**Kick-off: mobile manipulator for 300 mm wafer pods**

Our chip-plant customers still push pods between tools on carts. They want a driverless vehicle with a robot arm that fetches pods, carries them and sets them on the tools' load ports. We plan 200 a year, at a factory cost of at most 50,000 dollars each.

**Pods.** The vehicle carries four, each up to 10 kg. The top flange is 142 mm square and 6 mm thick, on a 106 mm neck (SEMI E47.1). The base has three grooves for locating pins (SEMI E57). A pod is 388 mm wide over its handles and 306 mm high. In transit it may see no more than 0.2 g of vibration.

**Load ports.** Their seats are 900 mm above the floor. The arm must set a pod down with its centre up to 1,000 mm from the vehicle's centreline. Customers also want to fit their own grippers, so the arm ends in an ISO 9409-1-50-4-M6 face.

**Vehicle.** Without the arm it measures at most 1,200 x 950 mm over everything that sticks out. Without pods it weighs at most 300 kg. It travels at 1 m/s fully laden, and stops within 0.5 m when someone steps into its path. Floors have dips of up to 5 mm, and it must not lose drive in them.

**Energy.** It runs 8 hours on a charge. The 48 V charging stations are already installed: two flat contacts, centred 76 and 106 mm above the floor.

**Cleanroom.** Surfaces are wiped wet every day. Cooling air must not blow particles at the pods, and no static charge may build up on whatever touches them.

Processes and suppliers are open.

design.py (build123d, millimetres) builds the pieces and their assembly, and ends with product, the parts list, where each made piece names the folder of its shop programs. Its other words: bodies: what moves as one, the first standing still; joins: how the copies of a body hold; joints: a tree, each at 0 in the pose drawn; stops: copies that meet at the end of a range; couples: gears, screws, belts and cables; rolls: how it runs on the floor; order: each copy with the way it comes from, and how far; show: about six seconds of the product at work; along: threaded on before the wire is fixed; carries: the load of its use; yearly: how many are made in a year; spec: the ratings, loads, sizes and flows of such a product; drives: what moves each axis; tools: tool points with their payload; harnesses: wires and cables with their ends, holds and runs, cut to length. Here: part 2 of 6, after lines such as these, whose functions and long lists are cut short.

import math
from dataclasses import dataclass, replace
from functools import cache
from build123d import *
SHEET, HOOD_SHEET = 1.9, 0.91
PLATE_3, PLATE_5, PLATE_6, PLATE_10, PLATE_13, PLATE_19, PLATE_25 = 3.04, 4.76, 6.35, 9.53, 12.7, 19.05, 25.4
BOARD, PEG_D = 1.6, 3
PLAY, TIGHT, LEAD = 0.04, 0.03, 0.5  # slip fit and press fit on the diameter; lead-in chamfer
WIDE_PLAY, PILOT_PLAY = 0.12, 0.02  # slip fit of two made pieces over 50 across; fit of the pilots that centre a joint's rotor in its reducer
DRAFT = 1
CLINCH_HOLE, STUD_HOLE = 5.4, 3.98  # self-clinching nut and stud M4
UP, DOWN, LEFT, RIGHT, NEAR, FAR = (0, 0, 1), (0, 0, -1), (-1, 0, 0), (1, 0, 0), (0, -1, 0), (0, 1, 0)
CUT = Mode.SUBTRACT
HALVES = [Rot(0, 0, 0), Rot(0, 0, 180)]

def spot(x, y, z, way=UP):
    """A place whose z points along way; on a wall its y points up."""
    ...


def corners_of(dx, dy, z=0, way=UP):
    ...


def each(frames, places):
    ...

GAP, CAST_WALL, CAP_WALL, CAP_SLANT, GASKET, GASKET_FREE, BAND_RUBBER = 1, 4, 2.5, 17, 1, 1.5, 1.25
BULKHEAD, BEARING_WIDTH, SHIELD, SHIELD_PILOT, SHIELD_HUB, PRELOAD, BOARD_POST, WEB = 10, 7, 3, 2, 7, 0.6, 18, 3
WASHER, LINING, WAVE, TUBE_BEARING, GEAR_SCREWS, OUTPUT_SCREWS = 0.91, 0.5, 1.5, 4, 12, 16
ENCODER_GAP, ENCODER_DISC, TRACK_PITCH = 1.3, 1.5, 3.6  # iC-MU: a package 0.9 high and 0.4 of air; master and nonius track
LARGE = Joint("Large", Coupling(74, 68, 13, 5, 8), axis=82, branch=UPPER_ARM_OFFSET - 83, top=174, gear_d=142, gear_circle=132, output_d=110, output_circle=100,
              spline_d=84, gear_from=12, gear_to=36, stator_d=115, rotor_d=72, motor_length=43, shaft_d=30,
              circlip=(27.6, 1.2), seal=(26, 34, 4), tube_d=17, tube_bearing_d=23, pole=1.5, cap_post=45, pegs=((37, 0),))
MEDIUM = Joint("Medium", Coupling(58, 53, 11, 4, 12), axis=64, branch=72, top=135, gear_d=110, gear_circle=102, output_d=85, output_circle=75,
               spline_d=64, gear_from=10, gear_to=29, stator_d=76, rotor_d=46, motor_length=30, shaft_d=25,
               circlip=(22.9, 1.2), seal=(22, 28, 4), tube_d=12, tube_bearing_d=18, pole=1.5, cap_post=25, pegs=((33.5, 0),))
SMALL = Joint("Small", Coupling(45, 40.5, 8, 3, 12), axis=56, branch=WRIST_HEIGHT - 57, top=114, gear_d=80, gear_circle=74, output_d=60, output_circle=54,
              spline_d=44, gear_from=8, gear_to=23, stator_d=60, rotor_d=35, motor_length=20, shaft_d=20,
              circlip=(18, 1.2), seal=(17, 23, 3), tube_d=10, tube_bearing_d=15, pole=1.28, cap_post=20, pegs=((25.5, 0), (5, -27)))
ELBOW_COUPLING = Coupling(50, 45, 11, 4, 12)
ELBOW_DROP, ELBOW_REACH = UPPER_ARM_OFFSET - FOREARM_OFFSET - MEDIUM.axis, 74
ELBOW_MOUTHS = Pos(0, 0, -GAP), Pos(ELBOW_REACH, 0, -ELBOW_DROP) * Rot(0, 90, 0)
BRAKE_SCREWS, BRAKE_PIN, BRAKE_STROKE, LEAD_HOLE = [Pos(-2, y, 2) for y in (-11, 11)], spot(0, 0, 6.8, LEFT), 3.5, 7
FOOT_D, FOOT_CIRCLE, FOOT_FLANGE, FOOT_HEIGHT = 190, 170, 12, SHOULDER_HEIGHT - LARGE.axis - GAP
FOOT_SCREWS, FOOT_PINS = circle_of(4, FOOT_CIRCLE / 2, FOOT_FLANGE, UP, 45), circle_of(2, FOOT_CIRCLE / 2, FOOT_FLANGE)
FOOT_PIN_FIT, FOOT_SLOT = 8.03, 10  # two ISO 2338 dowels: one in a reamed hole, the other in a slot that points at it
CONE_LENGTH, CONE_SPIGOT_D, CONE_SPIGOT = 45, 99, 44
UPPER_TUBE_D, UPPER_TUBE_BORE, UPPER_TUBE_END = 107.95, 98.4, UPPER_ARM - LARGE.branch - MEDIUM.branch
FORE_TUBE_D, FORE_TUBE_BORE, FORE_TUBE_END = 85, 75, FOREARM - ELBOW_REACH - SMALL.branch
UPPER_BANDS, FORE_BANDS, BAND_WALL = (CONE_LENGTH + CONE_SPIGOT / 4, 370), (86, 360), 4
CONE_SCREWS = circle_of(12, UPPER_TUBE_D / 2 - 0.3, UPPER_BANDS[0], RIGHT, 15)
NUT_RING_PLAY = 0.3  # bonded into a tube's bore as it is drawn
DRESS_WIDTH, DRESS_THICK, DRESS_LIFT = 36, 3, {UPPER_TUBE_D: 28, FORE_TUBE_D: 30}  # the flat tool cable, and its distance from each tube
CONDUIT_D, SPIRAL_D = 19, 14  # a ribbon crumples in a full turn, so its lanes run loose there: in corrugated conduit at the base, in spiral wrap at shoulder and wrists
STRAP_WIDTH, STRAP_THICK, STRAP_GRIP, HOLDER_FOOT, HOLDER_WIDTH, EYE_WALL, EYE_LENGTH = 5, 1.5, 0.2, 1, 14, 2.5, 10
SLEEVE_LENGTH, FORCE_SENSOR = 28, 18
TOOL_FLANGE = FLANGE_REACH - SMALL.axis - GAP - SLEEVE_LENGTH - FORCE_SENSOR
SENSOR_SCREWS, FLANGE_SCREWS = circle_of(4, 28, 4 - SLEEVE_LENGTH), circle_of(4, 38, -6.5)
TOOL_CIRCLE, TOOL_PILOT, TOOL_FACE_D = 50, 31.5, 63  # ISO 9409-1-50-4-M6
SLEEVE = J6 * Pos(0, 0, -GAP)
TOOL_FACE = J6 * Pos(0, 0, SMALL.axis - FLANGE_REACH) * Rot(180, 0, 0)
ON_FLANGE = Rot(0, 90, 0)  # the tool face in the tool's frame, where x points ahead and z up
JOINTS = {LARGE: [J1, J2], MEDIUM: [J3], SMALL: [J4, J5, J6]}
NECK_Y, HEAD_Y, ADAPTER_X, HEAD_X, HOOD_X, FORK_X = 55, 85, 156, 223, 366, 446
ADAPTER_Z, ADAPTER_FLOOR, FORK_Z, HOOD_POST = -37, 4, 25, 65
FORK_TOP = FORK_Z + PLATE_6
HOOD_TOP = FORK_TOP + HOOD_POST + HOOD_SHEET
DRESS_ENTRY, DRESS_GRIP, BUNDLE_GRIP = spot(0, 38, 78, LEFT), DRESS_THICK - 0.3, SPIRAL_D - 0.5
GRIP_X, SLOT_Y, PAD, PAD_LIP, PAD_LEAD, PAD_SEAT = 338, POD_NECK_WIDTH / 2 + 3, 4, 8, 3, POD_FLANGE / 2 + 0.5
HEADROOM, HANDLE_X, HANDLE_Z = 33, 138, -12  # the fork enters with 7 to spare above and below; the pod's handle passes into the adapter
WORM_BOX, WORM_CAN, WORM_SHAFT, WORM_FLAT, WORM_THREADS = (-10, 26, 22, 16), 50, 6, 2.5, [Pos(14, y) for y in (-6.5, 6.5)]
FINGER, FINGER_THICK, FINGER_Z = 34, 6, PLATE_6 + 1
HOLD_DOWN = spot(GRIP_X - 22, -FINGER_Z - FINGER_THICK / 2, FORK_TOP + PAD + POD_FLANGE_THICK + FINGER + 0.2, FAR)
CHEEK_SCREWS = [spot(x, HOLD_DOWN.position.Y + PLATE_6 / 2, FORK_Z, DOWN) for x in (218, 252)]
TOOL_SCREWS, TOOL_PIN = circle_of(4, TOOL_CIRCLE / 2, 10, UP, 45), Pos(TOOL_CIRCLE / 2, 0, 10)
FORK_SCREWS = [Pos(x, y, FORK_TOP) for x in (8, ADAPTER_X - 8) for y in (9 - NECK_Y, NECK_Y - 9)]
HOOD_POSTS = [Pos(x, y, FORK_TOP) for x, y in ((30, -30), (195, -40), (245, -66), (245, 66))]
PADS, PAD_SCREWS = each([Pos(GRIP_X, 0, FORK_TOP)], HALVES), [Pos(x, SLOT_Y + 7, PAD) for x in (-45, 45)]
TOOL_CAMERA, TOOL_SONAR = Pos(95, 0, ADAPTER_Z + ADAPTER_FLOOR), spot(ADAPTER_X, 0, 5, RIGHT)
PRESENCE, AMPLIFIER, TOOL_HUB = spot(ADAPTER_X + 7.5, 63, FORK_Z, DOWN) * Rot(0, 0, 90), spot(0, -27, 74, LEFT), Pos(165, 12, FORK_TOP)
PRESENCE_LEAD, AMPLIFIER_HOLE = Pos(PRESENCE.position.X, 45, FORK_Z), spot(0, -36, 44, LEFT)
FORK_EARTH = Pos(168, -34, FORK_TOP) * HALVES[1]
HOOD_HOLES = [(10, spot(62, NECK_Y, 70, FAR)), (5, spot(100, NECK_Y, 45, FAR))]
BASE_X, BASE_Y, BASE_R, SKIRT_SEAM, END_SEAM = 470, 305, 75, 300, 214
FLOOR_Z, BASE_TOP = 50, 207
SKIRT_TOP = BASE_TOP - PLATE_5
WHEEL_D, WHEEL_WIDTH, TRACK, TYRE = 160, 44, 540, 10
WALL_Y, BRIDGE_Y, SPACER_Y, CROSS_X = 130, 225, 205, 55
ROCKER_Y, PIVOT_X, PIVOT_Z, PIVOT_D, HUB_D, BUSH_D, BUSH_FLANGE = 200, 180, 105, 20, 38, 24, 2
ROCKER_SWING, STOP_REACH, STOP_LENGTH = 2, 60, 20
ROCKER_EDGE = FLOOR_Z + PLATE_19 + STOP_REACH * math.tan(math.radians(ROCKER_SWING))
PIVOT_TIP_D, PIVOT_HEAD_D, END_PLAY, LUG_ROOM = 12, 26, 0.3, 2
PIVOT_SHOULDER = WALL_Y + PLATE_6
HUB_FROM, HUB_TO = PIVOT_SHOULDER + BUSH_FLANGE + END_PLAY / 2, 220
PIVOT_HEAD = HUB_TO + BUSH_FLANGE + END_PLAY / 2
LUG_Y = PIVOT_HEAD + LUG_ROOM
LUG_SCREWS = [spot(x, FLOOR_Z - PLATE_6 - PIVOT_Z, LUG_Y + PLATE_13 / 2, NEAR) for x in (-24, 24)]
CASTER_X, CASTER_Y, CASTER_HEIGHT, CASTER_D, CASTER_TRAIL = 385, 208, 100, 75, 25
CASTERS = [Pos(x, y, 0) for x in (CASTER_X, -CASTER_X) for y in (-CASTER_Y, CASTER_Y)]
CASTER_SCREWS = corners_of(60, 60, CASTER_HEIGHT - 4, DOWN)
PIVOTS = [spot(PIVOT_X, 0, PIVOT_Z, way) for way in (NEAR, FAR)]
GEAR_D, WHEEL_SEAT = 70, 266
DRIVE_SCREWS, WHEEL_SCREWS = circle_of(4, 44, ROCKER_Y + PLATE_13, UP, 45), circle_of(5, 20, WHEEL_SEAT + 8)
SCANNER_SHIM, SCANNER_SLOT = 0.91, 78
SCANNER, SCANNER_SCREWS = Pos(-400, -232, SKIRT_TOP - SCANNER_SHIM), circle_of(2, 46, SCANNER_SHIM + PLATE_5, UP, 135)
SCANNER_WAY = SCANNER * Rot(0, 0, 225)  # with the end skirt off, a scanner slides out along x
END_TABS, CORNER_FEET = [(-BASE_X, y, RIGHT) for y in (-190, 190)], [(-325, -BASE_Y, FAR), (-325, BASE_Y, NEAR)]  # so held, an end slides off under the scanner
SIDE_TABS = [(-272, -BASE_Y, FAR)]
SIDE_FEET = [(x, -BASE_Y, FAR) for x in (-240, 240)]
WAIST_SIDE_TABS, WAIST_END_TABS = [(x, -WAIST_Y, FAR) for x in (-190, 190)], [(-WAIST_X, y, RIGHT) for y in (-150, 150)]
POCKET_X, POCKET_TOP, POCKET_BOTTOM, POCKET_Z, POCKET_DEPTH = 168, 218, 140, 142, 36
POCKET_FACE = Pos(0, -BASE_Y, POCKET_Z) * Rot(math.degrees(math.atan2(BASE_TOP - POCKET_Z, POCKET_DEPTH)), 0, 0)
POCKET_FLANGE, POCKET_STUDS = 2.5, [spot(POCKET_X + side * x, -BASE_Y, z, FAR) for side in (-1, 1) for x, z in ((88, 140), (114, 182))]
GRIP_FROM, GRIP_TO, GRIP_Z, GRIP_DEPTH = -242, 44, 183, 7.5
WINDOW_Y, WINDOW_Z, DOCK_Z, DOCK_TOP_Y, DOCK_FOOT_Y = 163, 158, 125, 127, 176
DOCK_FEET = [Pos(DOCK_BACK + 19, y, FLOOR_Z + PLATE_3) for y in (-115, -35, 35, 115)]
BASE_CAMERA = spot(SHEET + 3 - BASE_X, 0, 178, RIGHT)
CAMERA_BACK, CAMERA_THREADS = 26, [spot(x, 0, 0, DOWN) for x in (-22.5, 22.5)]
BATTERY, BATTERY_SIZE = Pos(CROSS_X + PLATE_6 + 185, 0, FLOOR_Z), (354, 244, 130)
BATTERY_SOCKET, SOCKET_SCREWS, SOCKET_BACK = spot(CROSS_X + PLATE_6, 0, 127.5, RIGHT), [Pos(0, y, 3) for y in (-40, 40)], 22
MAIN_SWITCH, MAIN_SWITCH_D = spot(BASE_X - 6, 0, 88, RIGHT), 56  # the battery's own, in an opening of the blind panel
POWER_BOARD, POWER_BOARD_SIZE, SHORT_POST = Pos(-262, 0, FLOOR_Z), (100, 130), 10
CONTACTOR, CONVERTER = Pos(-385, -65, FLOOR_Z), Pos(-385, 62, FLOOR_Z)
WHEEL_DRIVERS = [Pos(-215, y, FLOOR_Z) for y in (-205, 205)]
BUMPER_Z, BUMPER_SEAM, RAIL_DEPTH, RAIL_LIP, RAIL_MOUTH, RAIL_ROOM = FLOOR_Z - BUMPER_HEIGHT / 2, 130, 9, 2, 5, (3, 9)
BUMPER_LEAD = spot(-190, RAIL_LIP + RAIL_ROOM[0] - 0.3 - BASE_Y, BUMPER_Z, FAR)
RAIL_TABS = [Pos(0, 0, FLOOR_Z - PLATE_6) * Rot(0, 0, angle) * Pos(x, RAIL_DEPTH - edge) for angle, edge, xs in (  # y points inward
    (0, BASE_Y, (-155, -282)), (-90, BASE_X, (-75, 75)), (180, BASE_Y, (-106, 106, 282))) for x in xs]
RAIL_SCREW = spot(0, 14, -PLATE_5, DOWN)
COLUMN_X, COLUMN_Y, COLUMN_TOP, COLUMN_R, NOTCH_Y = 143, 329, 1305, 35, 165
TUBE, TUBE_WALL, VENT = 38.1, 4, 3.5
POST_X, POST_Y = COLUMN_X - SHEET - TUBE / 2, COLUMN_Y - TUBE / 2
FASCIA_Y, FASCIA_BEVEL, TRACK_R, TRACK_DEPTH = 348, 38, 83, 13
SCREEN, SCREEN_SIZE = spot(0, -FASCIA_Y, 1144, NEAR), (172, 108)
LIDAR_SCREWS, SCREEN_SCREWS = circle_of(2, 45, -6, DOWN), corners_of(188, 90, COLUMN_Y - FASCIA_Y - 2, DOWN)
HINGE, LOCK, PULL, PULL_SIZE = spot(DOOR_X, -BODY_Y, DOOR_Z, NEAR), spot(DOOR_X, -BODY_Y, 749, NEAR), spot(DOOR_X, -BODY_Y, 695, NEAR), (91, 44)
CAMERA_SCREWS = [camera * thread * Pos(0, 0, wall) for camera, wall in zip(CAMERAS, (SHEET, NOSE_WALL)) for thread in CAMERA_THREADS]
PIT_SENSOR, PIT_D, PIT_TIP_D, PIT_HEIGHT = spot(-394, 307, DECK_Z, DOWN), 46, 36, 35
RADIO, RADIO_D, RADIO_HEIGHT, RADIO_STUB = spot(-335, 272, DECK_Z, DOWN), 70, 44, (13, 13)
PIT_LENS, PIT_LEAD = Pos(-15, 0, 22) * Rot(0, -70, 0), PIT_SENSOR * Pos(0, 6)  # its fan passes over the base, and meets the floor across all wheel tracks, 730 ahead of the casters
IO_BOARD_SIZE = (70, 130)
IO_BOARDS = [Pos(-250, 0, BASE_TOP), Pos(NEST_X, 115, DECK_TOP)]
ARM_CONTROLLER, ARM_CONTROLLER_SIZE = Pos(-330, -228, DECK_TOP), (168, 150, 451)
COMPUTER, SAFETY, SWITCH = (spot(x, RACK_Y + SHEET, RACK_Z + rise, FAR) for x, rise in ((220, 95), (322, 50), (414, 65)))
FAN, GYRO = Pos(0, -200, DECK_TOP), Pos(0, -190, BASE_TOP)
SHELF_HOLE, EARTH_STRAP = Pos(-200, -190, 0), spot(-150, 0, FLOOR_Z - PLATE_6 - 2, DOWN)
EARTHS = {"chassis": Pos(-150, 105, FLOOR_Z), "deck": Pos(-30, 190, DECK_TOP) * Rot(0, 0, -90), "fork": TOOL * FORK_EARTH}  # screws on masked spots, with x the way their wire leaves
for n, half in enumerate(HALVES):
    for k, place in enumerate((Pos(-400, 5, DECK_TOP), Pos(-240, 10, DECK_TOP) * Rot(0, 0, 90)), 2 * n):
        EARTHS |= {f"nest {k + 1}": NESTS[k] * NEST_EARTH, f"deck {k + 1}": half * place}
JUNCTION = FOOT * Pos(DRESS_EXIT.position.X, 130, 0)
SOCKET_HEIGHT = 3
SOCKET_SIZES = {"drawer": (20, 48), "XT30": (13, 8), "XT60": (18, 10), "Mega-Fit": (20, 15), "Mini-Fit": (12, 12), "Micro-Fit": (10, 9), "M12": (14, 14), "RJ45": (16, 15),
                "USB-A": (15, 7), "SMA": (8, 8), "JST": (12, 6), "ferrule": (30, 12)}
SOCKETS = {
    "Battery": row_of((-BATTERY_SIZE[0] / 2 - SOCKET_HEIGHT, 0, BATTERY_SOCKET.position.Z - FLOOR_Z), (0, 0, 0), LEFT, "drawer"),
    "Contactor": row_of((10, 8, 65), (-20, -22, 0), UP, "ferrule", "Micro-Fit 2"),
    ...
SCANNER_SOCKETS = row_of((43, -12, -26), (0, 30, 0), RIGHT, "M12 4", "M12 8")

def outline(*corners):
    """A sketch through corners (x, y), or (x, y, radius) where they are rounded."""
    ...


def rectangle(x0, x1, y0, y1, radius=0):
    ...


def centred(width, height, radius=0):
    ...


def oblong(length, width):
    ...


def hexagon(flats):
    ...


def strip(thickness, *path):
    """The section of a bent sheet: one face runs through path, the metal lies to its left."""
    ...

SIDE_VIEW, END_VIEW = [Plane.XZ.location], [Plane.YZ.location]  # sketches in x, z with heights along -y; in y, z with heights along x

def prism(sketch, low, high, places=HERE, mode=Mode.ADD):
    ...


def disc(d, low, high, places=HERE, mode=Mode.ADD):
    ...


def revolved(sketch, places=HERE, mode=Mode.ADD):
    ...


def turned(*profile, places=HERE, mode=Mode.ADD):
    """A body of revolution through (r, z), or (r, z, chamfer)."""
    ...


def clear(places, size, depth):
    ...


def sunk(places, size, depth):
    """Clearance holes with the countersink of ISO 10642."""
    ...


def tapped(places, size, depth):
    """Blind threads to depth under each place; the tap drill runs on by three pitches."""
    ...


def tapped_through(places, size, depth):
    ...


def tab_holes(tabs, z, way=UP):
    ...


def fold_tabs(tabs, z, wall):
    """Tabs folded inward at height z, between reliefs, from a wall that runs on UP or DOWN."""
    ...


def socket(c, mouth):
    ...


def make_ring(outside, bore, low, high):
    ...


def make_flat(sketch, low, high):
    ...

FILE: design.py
def make_brake_solenoid():
    """Drawn under power; without it its spring pushes the pin forward, between the star's spokes."""
    with BuildPart() as solenoid:
        prism(rectangle(-6, 2, -15, 15, 2), 0, 2)
        prism(rectangle(-7, 9, -7, 7, 1), 0, 13)
        disc(4.06, -7, 7, [BRAKE_PIN], CUT)
        clear(BRAKE_SCREWS, 3, 2)
    return solenoid.part


def make_lead_bush():
    r = (LEAD_HOLE - PLAY) / 2
    with BuildPart() as bush:
        turned((2.9, -5), (r, -5, 0.3), (r, 0), (4.2, 0), (4.2, 0.8), (2.9, 0.8, 0.3))
    return bush.part


def make_stator(j):
    with BuildPart() as stator:
        r, bore, low, high = (j.stator_d - PLAY) / 2, j.rotor_d / 2 + 0.6, j.motor_z, j.motor_z + j.motor_length
        turned((bore, low, 1), (r, low, LEAD), (r, high - 4), (r - 2, high - 4), (r - 2, high, 1.5), (bore, high, 1.5))
    return stator.part


def make_rotor(j):
    return make_ring(j.rotor_d, j.shaft_d + 3, j.motor_z + 2, j.motor_z + j.motor_length - 3)


def make_wave_generator(j):
    return make_ring(j.spline_d - 2.8, j.shaft_d - 2, WEB + 4, WEB + 14)


def make_bearing_ring(j, inner):  # the row of balls is a rib of the outer ring, in the inner ring's raceway
    back, r, half = (j.shaft_d / 2, j.shaft_d / 2 + 1.9, 1.5) if inner else (j.bearing_d / 2, j.shaft_d / 2 + 1.93, 1.47)
    low, high = BEARING_WIDTH / 2 - half, BEARING_WIDTH / 2 + half
    with BuildPart() as ring:
        turned((back, 0), (r, 0), (r, low), (r - 0.7, low), (r - 0.7, high), (r, high), (r, BEARING_WIDTH), (back, BEARING_WIDTH))
    return ring.part


def bearings(j):
    return each(JOINTS[j], [Pos(0, 0, j.bearing_z), Pos(0, 0, j.rear_z)])


def make_tube_bearing_ring(j, inner):
    outside, bore = (j.tube_d + 2, j.tube_d) if inner else (j.tube_bearing_d, j.tube_d + 2.06)
    return make_ring(outside, bore, j.tube_bearing_z, j.tube_bearing_z + TUBE_BEARING)


def make_motor_encoder(j):
    """A cup that is seated on the shaft's end face; it carries no load."""
    r, hole, skirt, z = j.encoder_d / 2, j.tube_d / 2 + 1.25, j.shaft_d / 2 - 0.5, j.shaft_top
    with BuildPart() as ring:
        turned((hole, z), (skirt, z), (skirt, z - 1.8, 0.3), (r, z - 1.8), (r, z + ENCODER_DISC), (hole, z + ENCODER_DISC))
    return ring.part


def make_output_encoder(j):
    """Held by a set screw, so that it comes off to free the board."""
    r, bore, z = j.encoder_d / 2, (j.tube_d - 1) / 2, j.ring_z
    with BuildPart() as ring:
        turned((bore, z), (r, z), (r, z + ENCODER_DISC), (bore + 4, z + ENCODER_DISC), (bore + 4, j.tube_top - 0.5, LEAD), (bore, j.tube_top - 0.5))
        tapped_through([j.ring_screw], 3, 5)
    return ring.part


def make_gap_ring(j):
    return make_ring(2 * j.r - 1, 2 * j.coupling.spigot + 0.2, -GAP, -0.2)


def make_band(c):
    return make_ring(2 * c.r, 2 * (c.r - BAND_RUBBER), -c.band, 0)


def make_drive_board(j):
    with BuildPart() as board:
        disc(2 * j.board_r, 0, BOARD)
        disc(j.tube_d + 2, 0, BOARD, mode=CUT)
        disc(3.2, 0, BOARD, j.posts(0), CUT)
        disc(PEG_D, 0, BOARD, [Pos(*peg) for peg in j.pegs], CUT)
    return board.part


# ================================================================ links
def make_foot():
    c = LARGE.coupling
    with BuildPart() as foot:
        turned((c.spigot - 2, 0, 1), (FOOT_D / 2, 0, LEAD), (FOOT_D / 2, FOOT_FLANGE, 1), (c.r, FOOT_FLANGE, 3), (c.r, FOOT_HEIGHT), (c.spigot - 2, FOOT_HEIGHT))
        socket(c, Pos(0, 0, FOOT_HEIGHT))
        sunk(each([Pos(0, 0, FOOT_HEIGHT)], c.screws), c.screw, 7)
        clear(FOOT_SCREWS, 8, FOOT_FLANGE)
        disc(FOOT_PIN_FIT, -FOOT_FLANGE, 0, FOOT_PINS[:1], CUT)
        prism(oblong(FOOT_SLOT, FOOT_PIN_FIT), -FOOT_FLANGE, 0, FOOT_PINS[1:], CUT)
    return foot.part


@cache
def elbow_body(wall=0, beyond=0):
    """The bend from the elbow's output to the forearm; with a wall, the room inside it."""
    wide, narrow, pivot_x, pivot_z, steps = MEDIUM.coupling, ELBOW_COUPLING, 60, -16, 8
    with BuildPart() as bend:
        for k in range(steps + 1):
            part = k / steps
            ease = part * part * (3 - 2 * part)
            arm = pivot_x + (ELBOW_DROP + pivot_z - pivot_x) * ease
            with BuildSketch(Plane(Pos(pivot_x, 0, pivot_z) * Rot(0, -90 * part, 0) * Pos(-arm, 0, 0))):
                Circle(wide.r + (narrow.r - wide.r) * ease - wall)
        loft()
        for c, mouth, length in ((wide, ELBOW_MOUTHS[0], -pivot_z - GAP), (narrow, ELBOW_MOUTHS[1], ELBOW_REACH - pivot_x)):
            disc(2 * (c.spigot - 3 if wall else c.r - 0.3), -length - 0.01, beyond, [mouth])
    return bend.part


def make_elbow():
    with BuildPart() as elbow:
        add(elbow_body())
        add(elbow_body(CAST_WALL, 1), mode=CUT)
        for c, mouth in zip((MEDIUM.coupling, ELBOW_COUPLING), ELBOW_MOUTHS):
            socket(c, mouth)
            sunk(each([mouth], c.screws), c.screw, 7)
    return elbow.part


def make_shoulder_cone():
    c, end = LARGE.coupling, CONE_LENGTH + CONE_SPIGOT
    spigot, plug = c.plug, (CONE_SPIGOT_D - WIDE_PLAY) / 2
    with BuildPart() as cone:
        revolved(outline((60, -c.depth), (spigot - LEAD, -c.depth), (spigot, LEAD - c.depth), (spigot, 0), (c.r - 2, 0), (c.r - 2, 14, 12), (56, 30, 16), (55, CONE_LENGTH),
                         (plug, CONE_LENGTH), (plug, end - LEAD), (plug - LEAD, end), (47, end), (43, end - CONE_SPIGOT / 2), (43, 34), (60, 14)))
        tapped_through(c.screws, c.screw, 15)
        tapped_through(CONE_SCREWS, 4, 13)
    return cone.part


def make_upper_tube():
    c, r, bore, end = MEDIUM.coupling, UPPER_TUBE_D / 2, UPPER_TUBE_BORE / 2, UPPER_TUBE_END
    spigot, seat = c.plug, CONE_LENGTH + CONE_SPIGOT + 1
    with BuildPart() as tube:
        turned((CONE_SPIGOT_D / 2, CONE_LENGTH, LEAD), (r, CONE_LENGTH), (r, end), (spigot, end), (spigot, end + c.depth, LEAD), (bore, end + c.depth), (bore, seat), (CONE_SPIGOT_D / 2, seat))
        sunk(CONE_SCREWS, 4, 6)
        clear(each([spot(0, 0, end, DOWN)], c.screws), c.screw, 10)
    return tube.part


def make_forearm_tube():
    a, b, r, bore, end = ELBOW_COUPLING, SMALL.coupling, FORE_TUBE_D / 2, FORE_TUBE_BORE / 2, FORE_TUBE_END
    with BuildPart() as tube:
        turned((bore, -a.depth), (a.plug, -a.depth, LEAD), (a.plug, 0), (a.r - 1, 0), (a.r - 1, 4), (r, 16), (r, end),
               (b.plug, end), (b.plug, end + b.depth, LEAD), (bore, end + b.depth))
        tapped_through(a.screws, a.screw, 13)
        clear(each([spot(0, 0, end, DOWN)], b.screws), b.screw, 8)
    return tube.part


def make_nut_ring(c, bore):
    """It backs a tube's thin spigot, and gives the radial screws two diameters of thread; drawn in the socket's frame."""
    r = (bore - NUT_RING_PLAY) / 2
    inside = r - 2 * c.screw
    with BuildPart() as ring:
        turned((inside, -c.depth, 1.5), (r, -c.depth, LEAD), (r, c.depth - c.band, LEAD), (inside, c.depth - c.band, 1.5))
        tapped_through(c.screws, c.screw, c.r - inside)
    return ring.part


def band_screw(d):
    return spot(10, d / 2 + BAND_WALL + 5, 0, RIGHT)


def band_seat(d):
    return Pos(d / 2 + DRESS_LIFT[d], 0, 0)


CLAMP_SCREWS = [spot(DRESS_THICK + BAND_WALL, y, 0, RIGHT) for y in (-DRESS_WIDTH / 2 - 5, DRESS_WIDTH / 2 + 5)]


def make_cable_band(d):
    """A slit collar round a link's tube, with a seat for the flat cable."""
    with BuildPart() as band:
        with BuildSketch():
            Circle(d / 2 + BAND_WALL + 0.1)
            add(rectangle(-10, 10, 0, d / 2 + BAND_WALL + 10, 2))
            add(rectangle(0, d / 2 + DRESS_LIFT[d], -DRESS_WIDTH / 2 - 10, DRESS_WIDTH / 2 + 10, 1))
            Circle(d / 2 + 0.05, mode=CUT)
            add(rectangle(-3.5, 3.5, 0, d), mode=CUT)
        extrude(amount=PLATE_10 / 2, both=True)
        tapped_through([band_screw(d)], 4, 20)
        clear([band_screw(d)], 4, 10)
        tapped(each([band_seat(d)], CLAMP_SCREWS), 4, 17)
    return band.part


def make_cable_clamp():
    with BuildPart() as clamp:
        with BuildSketch():
            add(rectangle(0, DRESS_THICK + BAND_WALL, -DRESS_WIDTH / 2 - 10, DRESS_WIDTH / 2 + 10, 1))
            Rectangle(2 * DRESS_GRIP, DRESS_WIDTH + 1, mode=CUT)
        extrude(amount=PLATE_10 / 2, both=True)
        clear(CLAMP_SCREWS, 4, DRESS_THICK + BAND_WALL)
    return clamp.part


def make_bundle_clamp():
    """It holds the wrapped lanes at the two ends of the flat stretch."""
    with BuildPart() as clamp:
        with BuildSketch():
            add(rectangle(0, DRESS_THICK + BAND_WALL, -DRESS_WIDTH / 2 - 10, DRESS_WIDTH / 2 + 10, 1))
            add(outline((0, -BUNDLE_GRIP / 2 - BAND_WALL), (BUNDLE_GRIP + BAND_WALL, -BUNDLE_GRIP / 2 - BAND_WALL, 10), (BUNDLE_GRIP + BAND_WALL, BUNDLE_GRIP / 2 + BAND_WALL, 10), (0, BUNDLE_GRIP / 2 + BAND_WALL)))
            SlotOverall(2 * BUNDLE_GRIP, BUNDLE_GRIP, mode=CUT)
        extrude(amount=PLATE_10 / 2, both=True)
        clear(CLAMP_SCREWS, 4, DRESS_THICK + BAND_WALL)
    return clamp.part


def make_cable_holder(h):
    """The strap runs through the slot over its foot."""
    with BuildPart() as holder:
        low, high = min(-STRAP_WIDTH / 2, h.shift - EYE_LENGTH / 2), max(STRAP_WIDTH / 2, h.shift + EYE_LENGTH / 2)
        prism(rectangle(h.r - 1, h.r + h.lift - h.bore / 2 - 1, -HOLDER_WIDTH / 2, HOLDER_WIDTH / 2), low, high)
        disc(h.bore + 2 * EYE_WALL, -EYE_LENGTH / 2, EYE_LENGTH / 2, [h.eye])
        disc(h.bore, -EYE_LENGTH, EYE_LENGTH, [h.eye], CUT)
        disc(2 * h.r + 0.06, -h.r, h.r, mode=CUT)
        prism(rectangle(h.r + HOLDER_FOOT, h.r + HOLDER_FOOT + STRAP_THICK, -HOLDER_WIDTH, HOLDER_WIDTH), -STRAP_WIDTH / 2, STRAP_WIDTH / 2, mode=CUT)
    return holder.part


def strap_path(r, out):
    """Round a joint, and on two tangents up over a holder's foot."""
    x, y = r + HOLDER_FOOT + out, HOLDER_WIDTH / 2 + max(out, 0)
    turn = math.atan2(y, x) + math.acos((r + out) / math.hypot(x, y))
    a, b = (r + out) * math.cos(turn), (r + out) * math.sin(turn)
    with BuildSketch() as path:
        with BuildLine():
            Polyline((a, -b), (x, -y), (x, y), (a, b))
            ThreePointArc((a, b), (-r - out, 0), (a, -b))
        make_face()
    return path.sketch


def make_cable_strap(r):
    with BuildPart() as strap:
        prism(strap_path(r, STRAP_THICK - STRAP_GRIP), -STRAP_WIDTH / 2, STRAP_WIDTH / 2)
        prism(strap_path(r, -STRAP_GRIP), -STRAP_WIDTH, STRAP_WIDTH, mode=CUT)
    return strap.part


def make_wrist_sleeve():
    c = SMALL.coupling
    with BuildPart() as sleeve:
        turned((14, -SLEEVE_LENGTH, LEAD), (c.r, -SLEEVE_LENGTH, LEAD), (c.r, 0), (c.spigot - 2, 0), (c.spigot - 2, 4 - SLEEVE_LENGTH), (14, 4 - SLEEVE_LENGTH))
        socket(c, Location())
        sunk(c.screws, c.screw, 7)
        clear(SENSOR_SCREWS, 4, 4)
    return sleeve.part


def make_force_sensor():
    """Six-axis sensor with the tool's M8 socket; drawn in the sleeve's frame."""
    top, low = -SLEEVE_LENGTH, -SLEEVE_LENGTH - FORCE_SENSOR
    with BuildPart() as sensor:
        turned((0, low - 2), (10 - PLAY, low - 2, LEAD), (10 - PLAY, low), (44, low, LEAD), (44, top, LEAD), (14 - PLAY, top), (14 - PLAY, top + 2, LEAD), (10, top + 2), (10, top - 8), (0, top - 8))
        disc(8, 43, 50, [spot(0, 0, (top + low) / 2, RIGHT)])
        tapped_through(SENSOR_SCREWS, 4, 12)
        tapped_through(each([SLEEVE.inverse() * TOOL_FACE], FLANGE_SCREWS), 4, 18)
    return sensor.part


def make_tool_flange():
    with BuildPart() as flange:
        turned((10, -TOOL_FLANGE, LEAD), (SMALL.r, -TOOL_FLANGE, LEAD), (SMALL.r, -6.5, 1.5), (TOOL_FACE_D / 2, -6.5), (TOOL_FACE_D / 2, 0, LEAD), (TOOL_PILOT / 2, 0, LEAD), (TOOL_PILOT / 2, -6), (10, -6))
        tapped_through(TOOL_SCREWS, 6, 30)
        disc(6 - TIGHT, -30, 0, [TOOL_PIN], CUT)
        sunk(FLANGE_SCREWS, 4, 8)
    return flange.part


# ================================================================ tool
def make_tool_adapter():
    """A box, open under the fork, that holds the camera and the ultrasonic sensor; between its side walls it has room for the pod's handle."""
    x, y = ADAPTER_X - 3, NECK_Y - 3
    with BuildPart() as adapter:
        prism(rectangle(0, ADAPTER_X, -NECK_Y, NECK_Y), ADAPTER_Z, FORK_Z)
        with BuildSketch(Plane.XY.offset(FORK_Z)):
            add(rectangle(10, x, -38, 38, 8))
            add(rectangle(16, x - 13, -y, y, 8))
        extrude(amount=ADAPTER_Z + ADAPTER_FLOOR - FORK_Z, mode=CUT)
        turned((0, 1), ((TOOL_PILOT - PLAY) / 2, 1), ((TOOL_PILOT - PLAY) / 2, -4, LEAD), (0, -4), places=[ON_FLANGE])
        clear(each([ON_FLANGE], TOOL_SCREWS), 6, 10)
        disc(7, x - 11, x, each([ON_FLANGE], TOOL_SCREWS), CUT)
        disc(6, -10, 0, [ON_FLANGE * TOOL_PIN], CUT)
        disc(18.5, -4, 0, [TOOL_SONAR], CUT)
        prism(rectangle(-y, y, ADAPTER_Z - 10, HANDLE_Z, 5), HANDLE_X, ADAPTER_X, END_VIEW, CUT)
        disc(24, -ADAPTER_FLOOR, 0, [TOOL_CAMERA], CUT)
        tapped_through(unit_screws("Tool camera"), 4, 8)
        tapped(FORK_SCREWS, 5, 18)
    return adapter.part


def make_fork():
    half = [(0, NECK_Y, 3), (HEAD_X, NECK_Y, 4), (HEAD_X, HEAD_Y, 3), (FORK_X, HEAD_Y, 8), (FORK_X, SLOT_Y + 12, 4), (FORK_X - 14, SLOT_Y, 10), (GRIP_X - SLOT_Y - 2, SLOT_Y, 12)]
    with BuildPart() as fork:
        prism(outline(*[(x, -y, r) for x, y, r in half], *half[::-1]), FORK_Z, FORK_TOP)
        prism(rectangle(40, 122, -38, 38, 10), FORK_Z, FORK_TOP, mode=CUT)
        disc(7, 0, PLATE_6, [PRESENCE_LEAD], CUT)
        sunk(CHEEK_SCREWS, 3, PLATE_6)
        clear(FORK_SCREWS, 5, PLATE_6)
        tapped_through([*HOOD_POSTS, *unit_screws("Tool hub", "Presence sensor"), FORK_EARTH], 4, 10)
        tapped_through(each(PADS, PAD_SCREWS), 3, 12)
    return fork.part


def pad_seat(margin=0):
    return centred(2 * (PAD_SEAT + margin), 2 * (PAD_SEAT + margin), 5 + margin)


def make_fork_pad():
    """The pod's flange settles, over a lead-in, between upright lips at both ends and at the side."""
    with BuildPart() as pad:
        prism(rectangle(-PAD_SEAT - 7, PAD_SEAT + 7, SLOT_Y + 1, PAD_SEAT + 7, 2), 0, PAD + PAD_LIP)
        prism(pad_seat(), PAD, PAD + PAD_LIP, mode=CUT)
        extrude(Pos(0, 0, PAD + PAD_LIP) * pad_seat(PAD_LEAD), -PAD_LEAD, taper=45, mode=CUT)
        sunk(PAD_SCREWS, 3, PAD)
    return pad.part


def flatted(play=0):
    """The section of a worm gear motor's shaft end."""
    with BuildSketch() as sketch:
        Circle((WORM_SHAFT + play) / 2)
        add(rectangle(WORM_FLAT + play / 2, WORM_SHAFT, -WORM_SHAFT, WORM_SHAFT), mode=CUT)
    return sketch.sketch


def make_worm_motor():
    """z runs along the output shaft, from the mounting face."""
    start, end, width, depth = WORM_BOX
    with BuildPart() as motor:
        prism(rectangle(start, end, -width / 2, width / 2, 3), -depth, 0)
        disc(depth - 0.5, end, WORM_CAN, [spot(0, 0, -depth / 2, RIGHT)])
        disc(WORM_SHAFT + 0.02, -12.1, 0, mode=CUT)
        tapped_through(WORM_THREADS, 3, 6)
    return motor.part


def make_worm_shaft(shoulder, seat):
    with BuildPart() as shaft:
        disc(WORM_SHAFT - PLAY, -12, shoulder)
        prism(flatted(-PLAY), shoulder, shoulder + seat - 0.2)
        tapped_through([Pos(0, 0, shoulder + seat)], 3, 9)
    return shaft.part


def make_hold_down_cheek():
    """It carries the motor over the pod's flange, and its bore bears the shaft close beside the finger."""
    (rear, front), tip = (p.position.X for p in CHEEK_SCREWS), HOLD_DOWN.position.X + 11
    low, high, face = FORK_TOP + HEADROOM, HOLD_DOWN.position.Z + 12, -HOLD_DOWN.position.Y
    with BuildPart() as cheek:
        prism(outline((rear - 6, FORK_TOP), (front + 6, FORK_TOP), (front + 6, low, 5), (tip, low, 4), (tip, high, 4), (front - 12, high, 12), (rear - 6, FORK_TOP + 14, 6)), face - PLATE_6, face, SIDE_VIEW)
        disc(WORM_SHAFT, 0, PLATE_6, [HOLD_DOWN], CUT)
        sunk(each([HOLD_DOWN * Pos(0, 0, PLATE_6)], WORM_THREADS), 3, PLATE_6)
        tapped(CHEEK_SCREWS, 3, 17)
    return cheek.part

def make_hold_down_finger():
    """Drawn raised. A quarter turn stands it upright on the pod's flange, at dead centre, where the worm keeps it without power."""
    with BuildPart() as finger:
        prism(Pos(FINGER / 2 - 4, 0) * oblong(FINGER + 8, 16), FINGER_Z, FINGER_Z + FINGER_THICK)
        prism(flatted(0.1), FINGER_Z, FINGER_Z + FINGER_THICK, mode=CUT)
    return finger.part


def hood(x0, x1, y, ends):
    """A lid with its sides folded down; ends: (x, way inward, lower edge) of each folded end."""
    t = HOOD_SHEET
    prism(strip(t, (y, FORK_TOP + 0.3), (y, HOOD_TOP, 2 * t), (-y, HOOD_TOP, 2 * t), (-y, FORK_TOP + 0.3)), x0, x1, END_VIEW)
    for x, way, low in ends:
        root, half = x + way * (2 * t + 1), y - 2 * t - 2
        path = [(root, HOOD_TOP), (x, HOOD_TOP, 2 * t), (x, low)]
        prism(rectangle(*sorted((x, root)), -half - 1.6, half + 1.6), HOOD_TOP - t, HOOD_TOP, mode=CUT)
        prism(strip(t, *path[::way]), -half, half, SIDE_VIEW)


def entry_notch(margin=0, short=0):
    """Open below, so that the hood lifts off the cable."""
    x, low = SPIRAL_D / 2 + 3 + margin, FORK_TOP + short - DRESS_ENTRY.position.Z
    return outline((-x, low), (x, low), (x, x, 6 + margin), (-x, x, 6 + margin))


def make_neck_hood():
    with BuildPart() as lid:
        hood(0, HEAD_X - 0.3, NECK_Y, [(0, 1, FORK_TOP + 0.3)])
        disc(4.5, 0, HOOD_TOP, HOOD_POSTS[:2], CUT)
        disc(12, -3, 0, [AMPLIFIER_HOLE], CUT)
        for d, place in HOOD_HOLES:
            disc(d, -3, 0, [place], CUT)
        prism(entry_notch(), -3, 0, [DRESS_ENTRY], CUT)
    return lid.part


def make_cable_grommet():
    with BuildPart() as grommet:
        prism(entry_notch(0, 0.3), -HOOD_SHEET, 0)
        for low in (-HOOD_SHEET - 1.5, 0):
            prism(entry_notch(1.5, 0.3), low, low + 1.5)
        disc(BUNDLE_GRIP, -4, 2, mode=CUT)
    return grommet.part


def make_head_hood():
    with BuildPart() as lid:
        hood(HEAD_X, HOOD_X, HEAD_Y, [(HEAD_X, 1, FORK_TOP + 0.3), (HOOD_X, -1, FORK_TOP + HEADROOM)])
        prism(rectangle(6 - NECK_Y, NECK_Y - 6, FORK_Z - 5, HOOD_TOP - 8, 5), HEAD_X, HEAD_X + HOOD_SHEET, END_VIEW, CUT)
        disc(4.5, 0, HOOD_TOP, HOOD_POSTS[2:], CUT)
    return lid.part


# ================================================================ bought electric units
UNITS = {  # case (x, y, z) and places; each case has two ears for M4 screws
    "Battery": (BATTERY_SIZE, [BATTERY]), "Contactor": ((50, 56, 62), [CONTACTOR]), "Converter": ((70, 105, 36), [CONVERTER]),
    "Wheel driver": ((130, 80, 36), WHEEL_DRIVERS), "Gyro": ((40, 36, 22), [GYRO]), "Arm controller": (ARM_CONTROLLER_SIZE, [ARM_CONTROLLER]),
    "Computer": ((60, 190, 140), [COMPUTER]), "Safety controller": ((84, 100, 120), [SAFETY]), "Network switch": ((40, 130, 120), [SWITCH]),
    "Filter fan": ((120, 120, 50), [FAN]), "Tool camera": ((40, 40, 26), [TOOL_CAMERA * Rot(0, 0, 90)]), "Tool hub": ((50, 50, 58), [TOOL_HUB]),
    "Cable junction": ((48, 24, 30), [JUNCTION]), "Presence sensor": ((44, 11, 17), [PRESENCE]), "Radio": ((RADIO_D, RADIO_D, RADIO_HEIGHT), [RADIO]),
    "Pit sensor": ((PIT_D, PIT_D, PIT_HEIGHT), [PIT_SENSOR])}


def ears(name):
    reach = UNITS[name][0][0] / 2 + 7
    spots = {"Battery": [(reach, -90), (reach, 90)], "Presence sensor": [(reach, 0), (reach + 12, 0)]}.get(name, [(-reach, 0), (reach, 0)])
    return [Pos(x, y, 4 if name == "Tool camera" else 2) for x, y in spots]


def unit_screws(*names):
    return [place for name in names for place in each(UNITS[name][1], ears(name))]


def add_ears(name, length=15):
    thickness = ears(name)[0].position.Z
    prism(centred(length, 14, 2), -thickness, 0, ears(name))
    clear(ears(name), 4, thickness)


def make_radio():
    """A drum that hangs under the deck: base ring, radome with a rounded rim, and the stub of its upright element."""
    r, (stub, reach) = RADIO_D / 2, RADIO_STUB
    with BuildPart() as radio:
        revolved(outline((0, 0), (r, 0), (r, 7), (r - 1.5, 7), (r - 1.5, 8.5), (r, 8.5), (r - 1, RADIO_HEIGHT, 6), (stub / 2 + 3, RADIO_HEIGHT),
                         (stub / 2, RADIO_HEIGHT + 3), (stub / 2, RADIO_HEIGHT + reach, 3), (0, RADIO_HEIGHT + reach)))
        add_ears("Radio", 17)
    return radio.part


def make_pit_sensor():
    """A tapered head on a collar, with its slanted window toward the vehicle's end."""
    r, tip = PIT_D / 2, PIT_TIP_D / 2
    with BuildPart() as sensor:
        revolved(outline((0, 0), (r, 0), (r, 6), (r - 1.2, 7), (tip, PIT_HEIGHT, 4), (0, PIT_HEIGHT)))
        prism(centred(18, 26, 4), 0, 20, [PIT_LENS], CUT)
        add_ears("Pit sensor", 17)
    return sensor.part


def make_unit(name):
    x, y, z = UNITS[name][0]
    with BuildPart() as unit:
        prism(centred(x, y, 4), 0, z)
        chamfer(unit.edges().group_by(Axis.Z)[-1], 1)
        add_ears(name)
        if name == "Battery":
            switch = BATTERY.inverse() * MAIN_SWITCH
            disc(MAIN_SWITCH_D, x / 2 - switch.position.X, 0, [switch])
            prism(oblong(46, 9), 0, 12, [switch])
            disc(6, -5, 5, [switch * spot(14, 0, 6, NEAR)], CUT)
        if name == "Tool camera":
            disc(22, -3, 0)
        if name == "Filter fan":
            for r in range(22, 56, 7):
                revolved(rectangle(r, r + 5, 20, z), mode=CUT)
        for kind, place in SOCKETS.get(name, []):
            family, *numbers = kind.split()
            size = (9, math.prod(map(float, numbers)) + 2) if family == "pluggable" else SOCKET_SIZES[family]
            prism(centred(*size, 1), -SOCKET_HEIGHT - 1, 0, [place])
    return unit.part


def board_posts(size, z=0):
    return corners_of(size[0] - 10, size[1] - 10, z)


def make_board(size):
    with BuildPart() as board:
        prism(centred(*size), 0, BOARD)
        disc(3.2, 0, BOARD, board_posts(size), CUT)
    return board.part


def make_stop_button():
    with BuildPart() as button:
        revolved(outline((0, -32), (11, -32), (11, 0), (15, 0), (15, 10), (20, 13), (20, 25, 5), (0, 27)))
    return button.part


def make_panel_unit(thread, head, height, length):
    """A button or sensor with a low round head and a threaded barrel."""
    with BuildPart() as unit:
        turned((0, -length), (thread / 2, -length), (thread / 2, 0), (head / 2, 0), (head / 2, height, height / 3), (head / 3, height), (head / 3, height * 0.7), (0, height * 0.7))
    return unit.part


def make_panel_nut(thread):
    with BuildPart() as nut:
        prism(hexagon(thread + 5), -4, 0)
        disc(thread, -4, 0, mode=CUT)
    return nut.part


def make_tie_mount():
    with BuildPart() as mount:
        prism(centred(19, 19, 2), 0, 1.5)
        prism(centred(10, 8), 0, 5)
        prism(centred(5, 9), 1.5, 3.5, mode=CUT)
    return mount.part


def make_scanner():
    with BuildPart() as scanner:
        prism(centred(80, 80, 8), -45, 0)
        turned((0, 0), (37, 0), (37, 9), (33, 9), (37, 50), (38, 50), (38, 62, 3), (0, 62))
        tapped_through(SCANNER_SCREWS, 4, 14)
        disc(14, -SOCKET_HEIGHT - 1, 0, [place for _, place in SCANNER_SOCKETS])
    return scanner.part


def make_side_lidar():
    with BuildPart() as lidar:
        revolved(outline((0, 0), (66, 0), (66, 16, 3), (56, 18), (54, 40, 4), (47, 44), (42, 78, 6), (0, 78)))
        tapped_through(LIDAR_SCREWS, 4, 14)
    return lidar.part


def make_screen():
    depth = FASCIA_Y - COLUMN_Y
    with BuildPart() as screen:
        prism(centred(SCREEN_SIZE[0] - 0.6, SCREEN_SIZE[1] - 0.6, 3.5), -depth - 14, -0.5)
        prism(centred(198, 116, 4), -depth - 2, -depth)
        clear(SCREEN_SCREWS, 4, 2)
    return screen.part


def make_bezel_unit(size, depth, panel):
    """A unit that snaps into a cut-out 4 smaller than its bezel."""
    w, h = size
    with BuildPart() as unit:
        prism(centred(w, h, 3), 0, 2)
        prism(centred(w - 4.4, h - 4.4, 3.5), -depth, 0)
        prism(outline((2.4 - w / 2, -panel - 5), (w / 2 - 2.4, -panel - 5), (w / 2 - 1.6, -panel), (1.6 - w / 2, -panel)), -3, 3, SIDE_VIEW)
        prism(centred(1.5, 12), -depth, -0.5, [Pos(x, 0, 0) for x in (4.2 - w / 2, w / 2 - 4.2)], CUT)
        prism(centred(w - 14, h - 10, 2), 2 - depth if size == PULL_SIZE else 1.5, 2, mode=CUT)
    return unit.part


def make_camera():
    with BuildPart() as camera:
        prism(oblong(90, 25), 0, 25)
        disc(10, 24, 25, [Pos(x, 0, 0) for x in (-28, 0, 28)], CUT)
        tapped_through(CAMERA_THREADS, 3, 6)
    return camera.part


def make_camera_bracket():
    with BuildPart() as bracket:
        prism(strip(SHEET, (-72, 0), (-47, 0, 2 * SHEET), (-47, CAMERA_BACK, SHEET), (47, CAMERA_BACK, SHEET), (47, 0, 2 * SHEET), (72, 0)), -5.5, 14, SIDE_VIEW)
        clear(each([BASE_CAMERA.inverse()], CAMERA_SCREWS[:2]), 3, SHEET)
    return bracket.part


# ================================================================ chassis and running gear
def make_floor_plate():
    inset = RAIL_DEPTH + 0.4
    with BuildPart() as plate:
        prism(centred(2 * (BASE_X - inset), 2 * (BASE_Y - inset), BASE_R - inset), FLOOR_Z - PLATE_6, FLOOR_Z)
        prism(outline((-42, 30, 8), (42, 30, 8), (42, 180, 8), (84, 180, 8), (84, BASE_Y + 1), (-84, BASE_Y + 1), (-84, 180, 8), (-42, 180, 8)), 0, FLOOR_Z, HALVES, CUT)
        disc(136, 0, FLOOR_Z, CASTERS, CUT)
        prism(centred(14, 80, 5), -10, 10, each(HALVES, [Pos(BUMPER_LEAD.position)]), CUT)
        clear(DOCK_FEET, 4, PLATE_3 + PLATE_6)
        tapped_through(unit_screws("Battery", "Contactor", "Converter", "Wheel driver"), 4, 10)
        tapped_through(each([POWER_BOARD], board_posts(POWER_BOARD_SIZE)), 3, 10)
        tapped_through([EARTH_STRAP, EARTHS["chassis"]], 4, 10)
        tapped_through(each(HALVES, each(RAIL_TABS, [RAIL_SCREW])), 5, 12)
        clear(each(PIVOTS, LUG_SCREWS), 6, PLATE_6)
        clear(each(HALVES, tab_holes(SIDE_FEET + CORNER_FEET, FLOOR_Z)), 4, PLATE_6)
    return plate.part


def make_chassis_wall():
    notch = SKIRT_TOP - PLATE_19
    with BuildPart() as wall:
        with BuildSketch():
            add(rectangle(-435, 435, FLOOR_Z, SKIRT_TOP))
            add(rectangle(-44, 44, 0, 135, 12), mode=CUT)
            for x in (-POST_X, POST_X):
                add(rectangle(x - TUBE / 2 - 0.1, x + TUBE / 2 + 0.1, notch, BASE_TOP), mode=CUT)
            for x in (-230, 340):
                add(rectangle(x - 65, x + 65, 100, 170, 15), mode=CUT)
            with Locations((PIVOT_X, PIVOT_Z)):
                Circle(PIVOT_TIP_D / 2 + 0.1, mode=CUT)
        extrude(amount=PLATE_6 / 2, both=True)
    return wall.part


def make_cross_wall():
    with BuildPart() as wall:
        with BuildSketch():
            add(rectangle(-WALL_Y, WALL_Y, FLOOR_Z, 180))
            add(rectangle(-90, 90, 95, 160, 15), mode=CUT)
        extrude(amount=PLATE_6)
        tapped_through(each([Pos(0, BATTERY_SOCKET.position.Z, PLATE_6)], SOCKET_SCREWS), 4, 10)
    return wall.part


def make_battery_socket():
    """The battery plugs into it as it slides home."""
    with BuildPart() as plug:
        prism(centred(28, 56, 3), -SOCKET_BACK, 7.5)
        prism(centred(28, 92, 3), 0, 3)
        prism(centred(*[size + 0.2 for size in SOCKET_SIZES["drawer"]], 1), 5, 8, mode=CUT)
        clear(SOCKET_SCREWS, 4, 3)
    return plug.part


def make_pivot_lug():
    with BuildPart() as lug:
        prism(outline((-38, FLOOR_Z - PIVOT_Z), (38, FLOOR_Z - PIVOT_Z), (20, 26, 14), (-20, 26, 14)), LUG_Y, LUG_Y + PLATE_13)
        disc(PIVOT_HEAD_D + 0.2, LUG_Y, LUG_Y + PLATE_13, mode=CUT)
        tapped(LUG_SCREWS, 6, 22)
    return lug.part


def make_bridge():
    with BuildPart() as bridge:
        prism(centred(TUBE, 2 * BRIDGE_Y), -PLATE_19, 0)
        tapped_through([Pos(0, y, 0) for y in (-SPACER_Y, SPACER_Y)], 10, PLATE_19)
    return bridge.part


def make_rocker_stop():
    return make_flat(centred(STOP_LENGTH, TUBE), 0, PLATE_19)


def make_battery_frame():
    """The battery slides through it; it keeps the inner end down and in line."""
    y, top = BATTERY_SIZE[1] / 2 + 1, FLOOR_Z + BATTERY_SIZE[2] + 1
    with BuildPart() as frame:
        with BuildSketch():
            add(rectangle(-WALL_Y, WALL_Y, FLOOR_Z, top + 20))
            add(rectangle(-y, y, 0, top, 2), mode=CUT)
        extrude(amount=PLATE_6)
    return frame.part


def make_caster_pad(reach=42):
    with BuildPart() as pad:
        prism(outline((-42, -42, 6), (42, -42, 6), (42, reach), (-42, reach)), CASTER_HEIGHT, CASTER_HEIGHT + PLATE_10)
        tapped_through(CASTER_SCREWS, 6, 15)
    return pad.part


def make_gusset():
    y, z = WALL_Y + PLATE_6, CASTER_HEIGHT + PLATE_10
    return make_flat(outline((y, z), (CASTER_Y + 36, z), (CASTER_Y + 36, z + 10), (y + 20, z + 44), (y, z + 44)), -PLATE_6 / 2, PLATE_6 / 2)


def make_rocker_arm():
    axle, seat = WHEEL_D / 2, CASTER_HEIGHT + PLATE_10
    with BuildPart() as arm:
        prism(outline((-52, axle - 50, 20), (52, axle - 50, 20), (85, ROCKER_EDGE, 20), (PIVOT_X + STOP_REACH + 8, ROCKER_EDGE, 8), (328, seat, 15), (CASTER_X + 36, seat), (CASTER_X + 36, seat + 18, 8),
                      (PIVOT_X, 144, 100), (-52, axle + 52, 20)), -PLATE_13 / 2, PLATE_13 / 2)
        disc(GEAR_D + 0.4, -10, 10, [Pos(0, axle)], CUT)
        disc(HUB_D + 0.3, -10, 10, [Pos(PIVOT_X, PIVOT_Z)], CUT)
        clear(each([Pos(0, axle, -ROCKER_Y)], DRIVE_SCREWS), 6, 25)
    return arm.part


def make_rocker_hub():
    seat, depth = BUSH_D / 2, 20
    with BuildPart() as hub:
        turned((seat, HUB_FROM, LEAD), (HUB_D / 2, HUB_FROM, 1), (HUB_D / 2, HUB_TO, 1), (seat, HUB_TO, LEAD),
               (seat, HUB_TO - depth), (seat - 1, HUB_TO - depth), (seat - 1, HUB_FROM + depth), (seat, HUB_FROM + depth))
    return hub.part


def make_rocker_bush():
    r = (BUSH_D + TIGHT) / 2
    with BuildPart() as bush:
        turned((PIVOT_D / 2, -18), (r, -18, LEAD), (r, 0), (15, 0), (15, BUSH_FLANGE), (PIVOT_D / 2, BUSH_FLANGE, LEAD))
    return bush.part


def make_rocker_pin():
    """Its screw draws the shoulder tight on the chassis wall, and the head slides in the lug: shoulder and head alone set the rocker's end play."""
    tip_r, r, head_r = (d / 2 - 0.03 for d in (PIVOT_TIP_D, PIVOT_D, PIVOT_HEAD_D))
    tip, end = WALL_Y + 1, LUG_Y + PLATE_13 + LUG_ROOM
    with BuildPart() as pin:
        turned((0, tip), (tip_r, tip, LEAD), (tip_r, PIVOT_SHOULDER), (r, PIVOT_SHOULDER, LEAD), (r, PIVOT_HEAD), (head_r, PIVOT_HEAD, LEAD), (head_r, end, LEAD), (0, end))
        tapped([spot(0, 0, tip, DOWN)], 8, 18)
    return pin.part


def make_wheel_drive():
    """Servo motor with encoder and brake on a planetary hub gear; z runs outward from the vehicle's middle."""
    with BuildPart() as drive:
        prism(centred(60, 60, 6), 45, 180)
        disc(GEAR_D, 180, WHEEL_SEAT - 11)
        prism(centred(80, 80, 8), ROCKER_Y - 10, ROCKER_Y)
        disc(40.06, WHEEL_SEAT - 36, WHEEL_SEAT, mode=CUT)
        tapped_through(DRIVE_SCREWS, 6, 23)
    return drive.part


def make_wheel_flange():
    with BuildPart() as flange:
        turned((0, WHEEL_SEAT - 35.9), (20, WHEEL_SEAT - 35.9), (20, WHEEL_SEAT - 10.9), (28, WHEEL_SEAT - 10.9), (28, WHEEL_SEAT), (12 - PLAY / 2, WHEEL_SEAT), (12 - PLAY / 2, WHEEL_SEAT + 4, LEAD), (0, WHEEL_SEAT + 4))
        tapped_through(WHEEL_SCREWS, 6, 18)
    return flange.part


def make_wheel_hub():
    r, low, high = WHEEL_D / 2 - TYRE, (TRACK - WHEEL_WIDTH) / 2, (TRACK + WHEEL_WIDTH) / 2
    with BuildPart() as hub:
        turned((12, WHEEL_SEAT, LEAD), (r - 8, WHEEL_SEAT, 2), (r - 8, low), (r - PLAY, low, 1), (r - PLAY, high, 1), (r - 8, high), (r - 8, WHEEL_SEAT + 8, 2), (12, WHEEL_SEAT + 8))
        clear(WHEEL_SCREWS, 6, 8)
    return hub.part


def make_tyre():
    r, half = WHEEL_D / 2, WHEEL_WIDTH / 2
    with BuildPart() as tyre:
        revolved(outline((r - TYRE, -half), (r, -half, 4), (r, half, 4), (r - TYRE, half)))
    return tyre.part


def make_caster_plate():
    with BuildPart() as plate:
        prism(centred(78, 78, 8), CASTER_HEIGHT - 4, CASTER_HEIGHT)
        disc(30, CASTER_HEIGHT - 16, CASTER_HEIGHT)
        clear(CASTER_SCREWS, 6, 4)
    return plate.part


def make_caster_fork():
    axle, top = CASTER_D / 2, CASTER_HEIGHT - 4.05
    with BuildPart() as fork:
        prism(outline((20, top - 10), (-24, top - 10), (-CASTER_TRAIL - 13, axle - 12, 10), (-CASTER_TRAIL + 10, axle - 12, 10)), -19, 19, SIDE_VIEW)
        prism(centred(150, 30.2), 0, top - 16, mode=CUT)
        disc(62, top - 16, top)
        disc(30.06, top - 12, top, mode=CUT)
        disc(10, -21, 21, [spot(-CASTER_TRAIL, 0, axle, NEAR)])
    return fork.part


def make_caster_wheel():
    with BuildPart() as wheel:
        revolved(outline((5.03, -15), (CASTER_D / 2, -15, 6), (CASTER_D / 2, 15, 6), (5.03, 15)))
    return wheel.part


def make_earth_strap():
    with BuildPart() as strap:
        prism(strip(2, (-12, -2), (14, -2, 6), (40, FLOOR_Z - PLATE_6 - 4)), -10, 10, SIDE_VIEW)
        disc(4.5, -5, 5, mode=CUT)
    return strap.part


# ================================================================ base covers
def skirt_screws():
    return tab_holes(END_TABS + SIDE_TABS, BASE_TOP)


END_NUTS = tab_holes(END_TABS, SKIRT_TOP - SHEET, DOWN) + tab_holes(CORNER_FEET, FLOOR_Z + SHEET)
SIDE_NUTS = tab_holes(SIDE_TABS, SKIRT_TOP - SHEET, DOWN) + tab_holes(SIDE_FEET, FLOOR_Z + SHEET)
WAIST_NUTS = tab_holes(WAIST_SIDE_TABS + WAIST_END_TABS, BASE_TOP + SHEET)


def make_top_plate():
    with BuildPart() as plate:
        prism(centred(2 * BASE_X, 2 * BASE_Y, BASE_R), SKIRT_TOP, BASE_TOP)
        prism(centred(380, 230, 20), SKIRT_TOP, BASE_TOP, mode=CUT)
        for cutout in (rectangle(POCKET_X - POCKET_TOP / 2 - 3, POCKET_X + POCKET_TOP / 2 + 3, -BASE_Y - 1, POCKET_DEPTH + 5.3 - BASE_Y),
                       rectangle(GRIP_FROM, GRIP_TO, -BASE_Y - 1, GRIP_DEPTH + 0.3 - BASE_Y), rectangle(-300, -220, -205, -150, 12), rectangle(150, 260, -195, -145, 12)):
            prism(cutout, SKIRT_TOP, BASE_TOP, HALVES, CUT)
        prism(Pos(50, 0) * oblong(100 + SCANNER_SLOT, SCANNER_SLOT), 0, 2 * PLATE_5, each(HALVES, [SCANNER_WAY]), CUT)
        sunk(each(HALVES, skirt_screws() + each([SCANNER], SCANNER_SCREWS)), 4, PLATE_5)
        clear(corners_of(2 * POST_X, 2 * SPACER_Y, BASE_TOP), 10, PLATE_5)
        clear(each(HALVES, tab_holes(WAIST_SIDE_TABS + WAIST_END_TABS, BASE_TOP)), 4, PLATE_5)
        tapped_through(unit_screws("Gyro"), 4, 8)
        tapped_through(each(HALVES, each(IO_BOARDS[:1], board_posts(IO_BOARD_SIZE))), 3, PLATE_5)
    return plate.part


def make_scanner_shim():
    """Clamped between scanner and top plate, it shuts the slot."""
    side, inset = SCANNER_SLOT / 2 + 4, SHEET + 0.5
    with BuildPart() as shim:
        prism(rectangle(-side, 80, -side, side, 10), 0, SCANNER_SHIM, [SCANNER_WAY])
        prism(centred(14, 2 * side + 20, 4), 0, SCANNER_SHIM, [SCANNER_WAY])
        prism(centred(2 * (BASE_X - inset), 2 * (BASE_Y - inset), BASE_R - inset), FLOOR_Z, BASE_TOP, mode=Mode.INTERSECT)
        disc(SCANNER_SLOT - 1, 0, SCANNER_SHIM, [SCANNER], CUT)
        clear(each([SCANNER], SCANNER_SCREWS), 4, 2 * PLATE_5)
    return shim.part


def dock_outline():
    return outline((-DOCK_FOOT_Y, FLOOR_Z), (DOCK_FOOT_Y, FLOOR_Z), (DOCK_TOP_Y, DOCK_Z, 12), (-DOCK_TOP_Y, DOCK_Z, 12))


def make_end_skirt():
    with BuildPart() as skirt:
        prism(rectangle(-BASE_X, SHEET - BASE_X, 0.3 - END_SEAM, END_SEAM - 0.3), FLOOR_Z, SKIRT_TOP)
        for cutout in (dock_outline(), rectangle(-WINDOW_Y, WINDOW_Y, WINDOW_Z, BASE_TOP + 10, 8)):
            prism(cutout, -BASE_X, SHEET - BASE_X, END_VIEW, CUT)
        fold_tabs(END_TABS, SKIRT_TOP, DOWN)
        disc(CLINCH_HOLE, -SHEET, 0, END_NUTS[:2], CUT)
    return skirt.part


def make_corner_skirt(side):
    """side: -1 for the corner with the scanner, 1 for the other."""
    path, k = [(-SKIRT_SEAM - 0.75, side * BASE_Y), (-BASE_X, side * BASE_Y, BASE_R), (-BASE_X, side * (END_SEAM + 0.3))], side > 0
    with BuildPart() as skirt:
        prism(strip(SHEET, *path[::side]), FLOOR_Z, SKIRT_TOP)
        fold_tabs([CORNER_FEET[k]], FLOOR_Z, UP)
        disc(CLINCH_HOLE, -SHEET, 0, [END_NUTS[2 + k]], CUT)
    return skirt.part


def make_seam_strip():
    return make_flat(centred(30, 134, 3), 0, SHEET)


def pocket_outline(margin=0, drop=0):
    top, foot = POCKET_TOP / 2 + margin, POCKET_BOTTOM / 2 + margin
    return outline((POCKET_X - foot, POCKET_Z - margin, 8), (POCKET_X + foot, POCKET_Z - margin, 8), (POCKET_X + top, BASE_TOP - drop), (POCKET_X - top, BASE_TOP - drop))


def make_side_skirt():
    with BuildPart() as skirt:
        with BuildSketch(Plane.XZ.offset(BASE_Y)):
            add(rectangle(0.75 - SKIRT_SEAM, SKIRT_SEAM - 0.75, FLOOR_Z, SKIRT_TOP))
            add(pocket_outline(2.8), mode=CUT)
            add(rectangle(GRIP_FROM, GRIP_TO, GRIP_Z, BASE_TOP + 10, 6), mode=CUT)
            with Locations((194, 92)), GridLocations(88, 9.5, 2, 5):
                SlotOverall(63, 4, mode=CUT)
        extrude(amount=-SHEET)
        fold_tabs(SIDE_TABS, SKIRT_TOP, DOWN)
        fold_tabs(SIDE_FEET, FLOOR_Z, UP)
        disc(CLINCH_HOLE, -SHEET, 0, SIDE_NUTS, CUT)
        disc(STUD_HOLE, 0, SHEET, POCKET_STUDS, CUT)
    return skirt.part


def behind_skirt(sketch, start, depth, mode=Mode.ADD):
    extrude(Plane.XZ.offset(BASE_Y - start) * sketch, depth - start, dir=FAR, taper=DRAFT, mode=mode)


def pocket_hollow():
    with BuildPart() as hollow:
        behind_skirt(pocket_outline(), 0, POCKET_DEPTH + 5)
        prism(centred(800, 300), -60, 0, [POCKET_FACE], CUT)
    return hollow.part
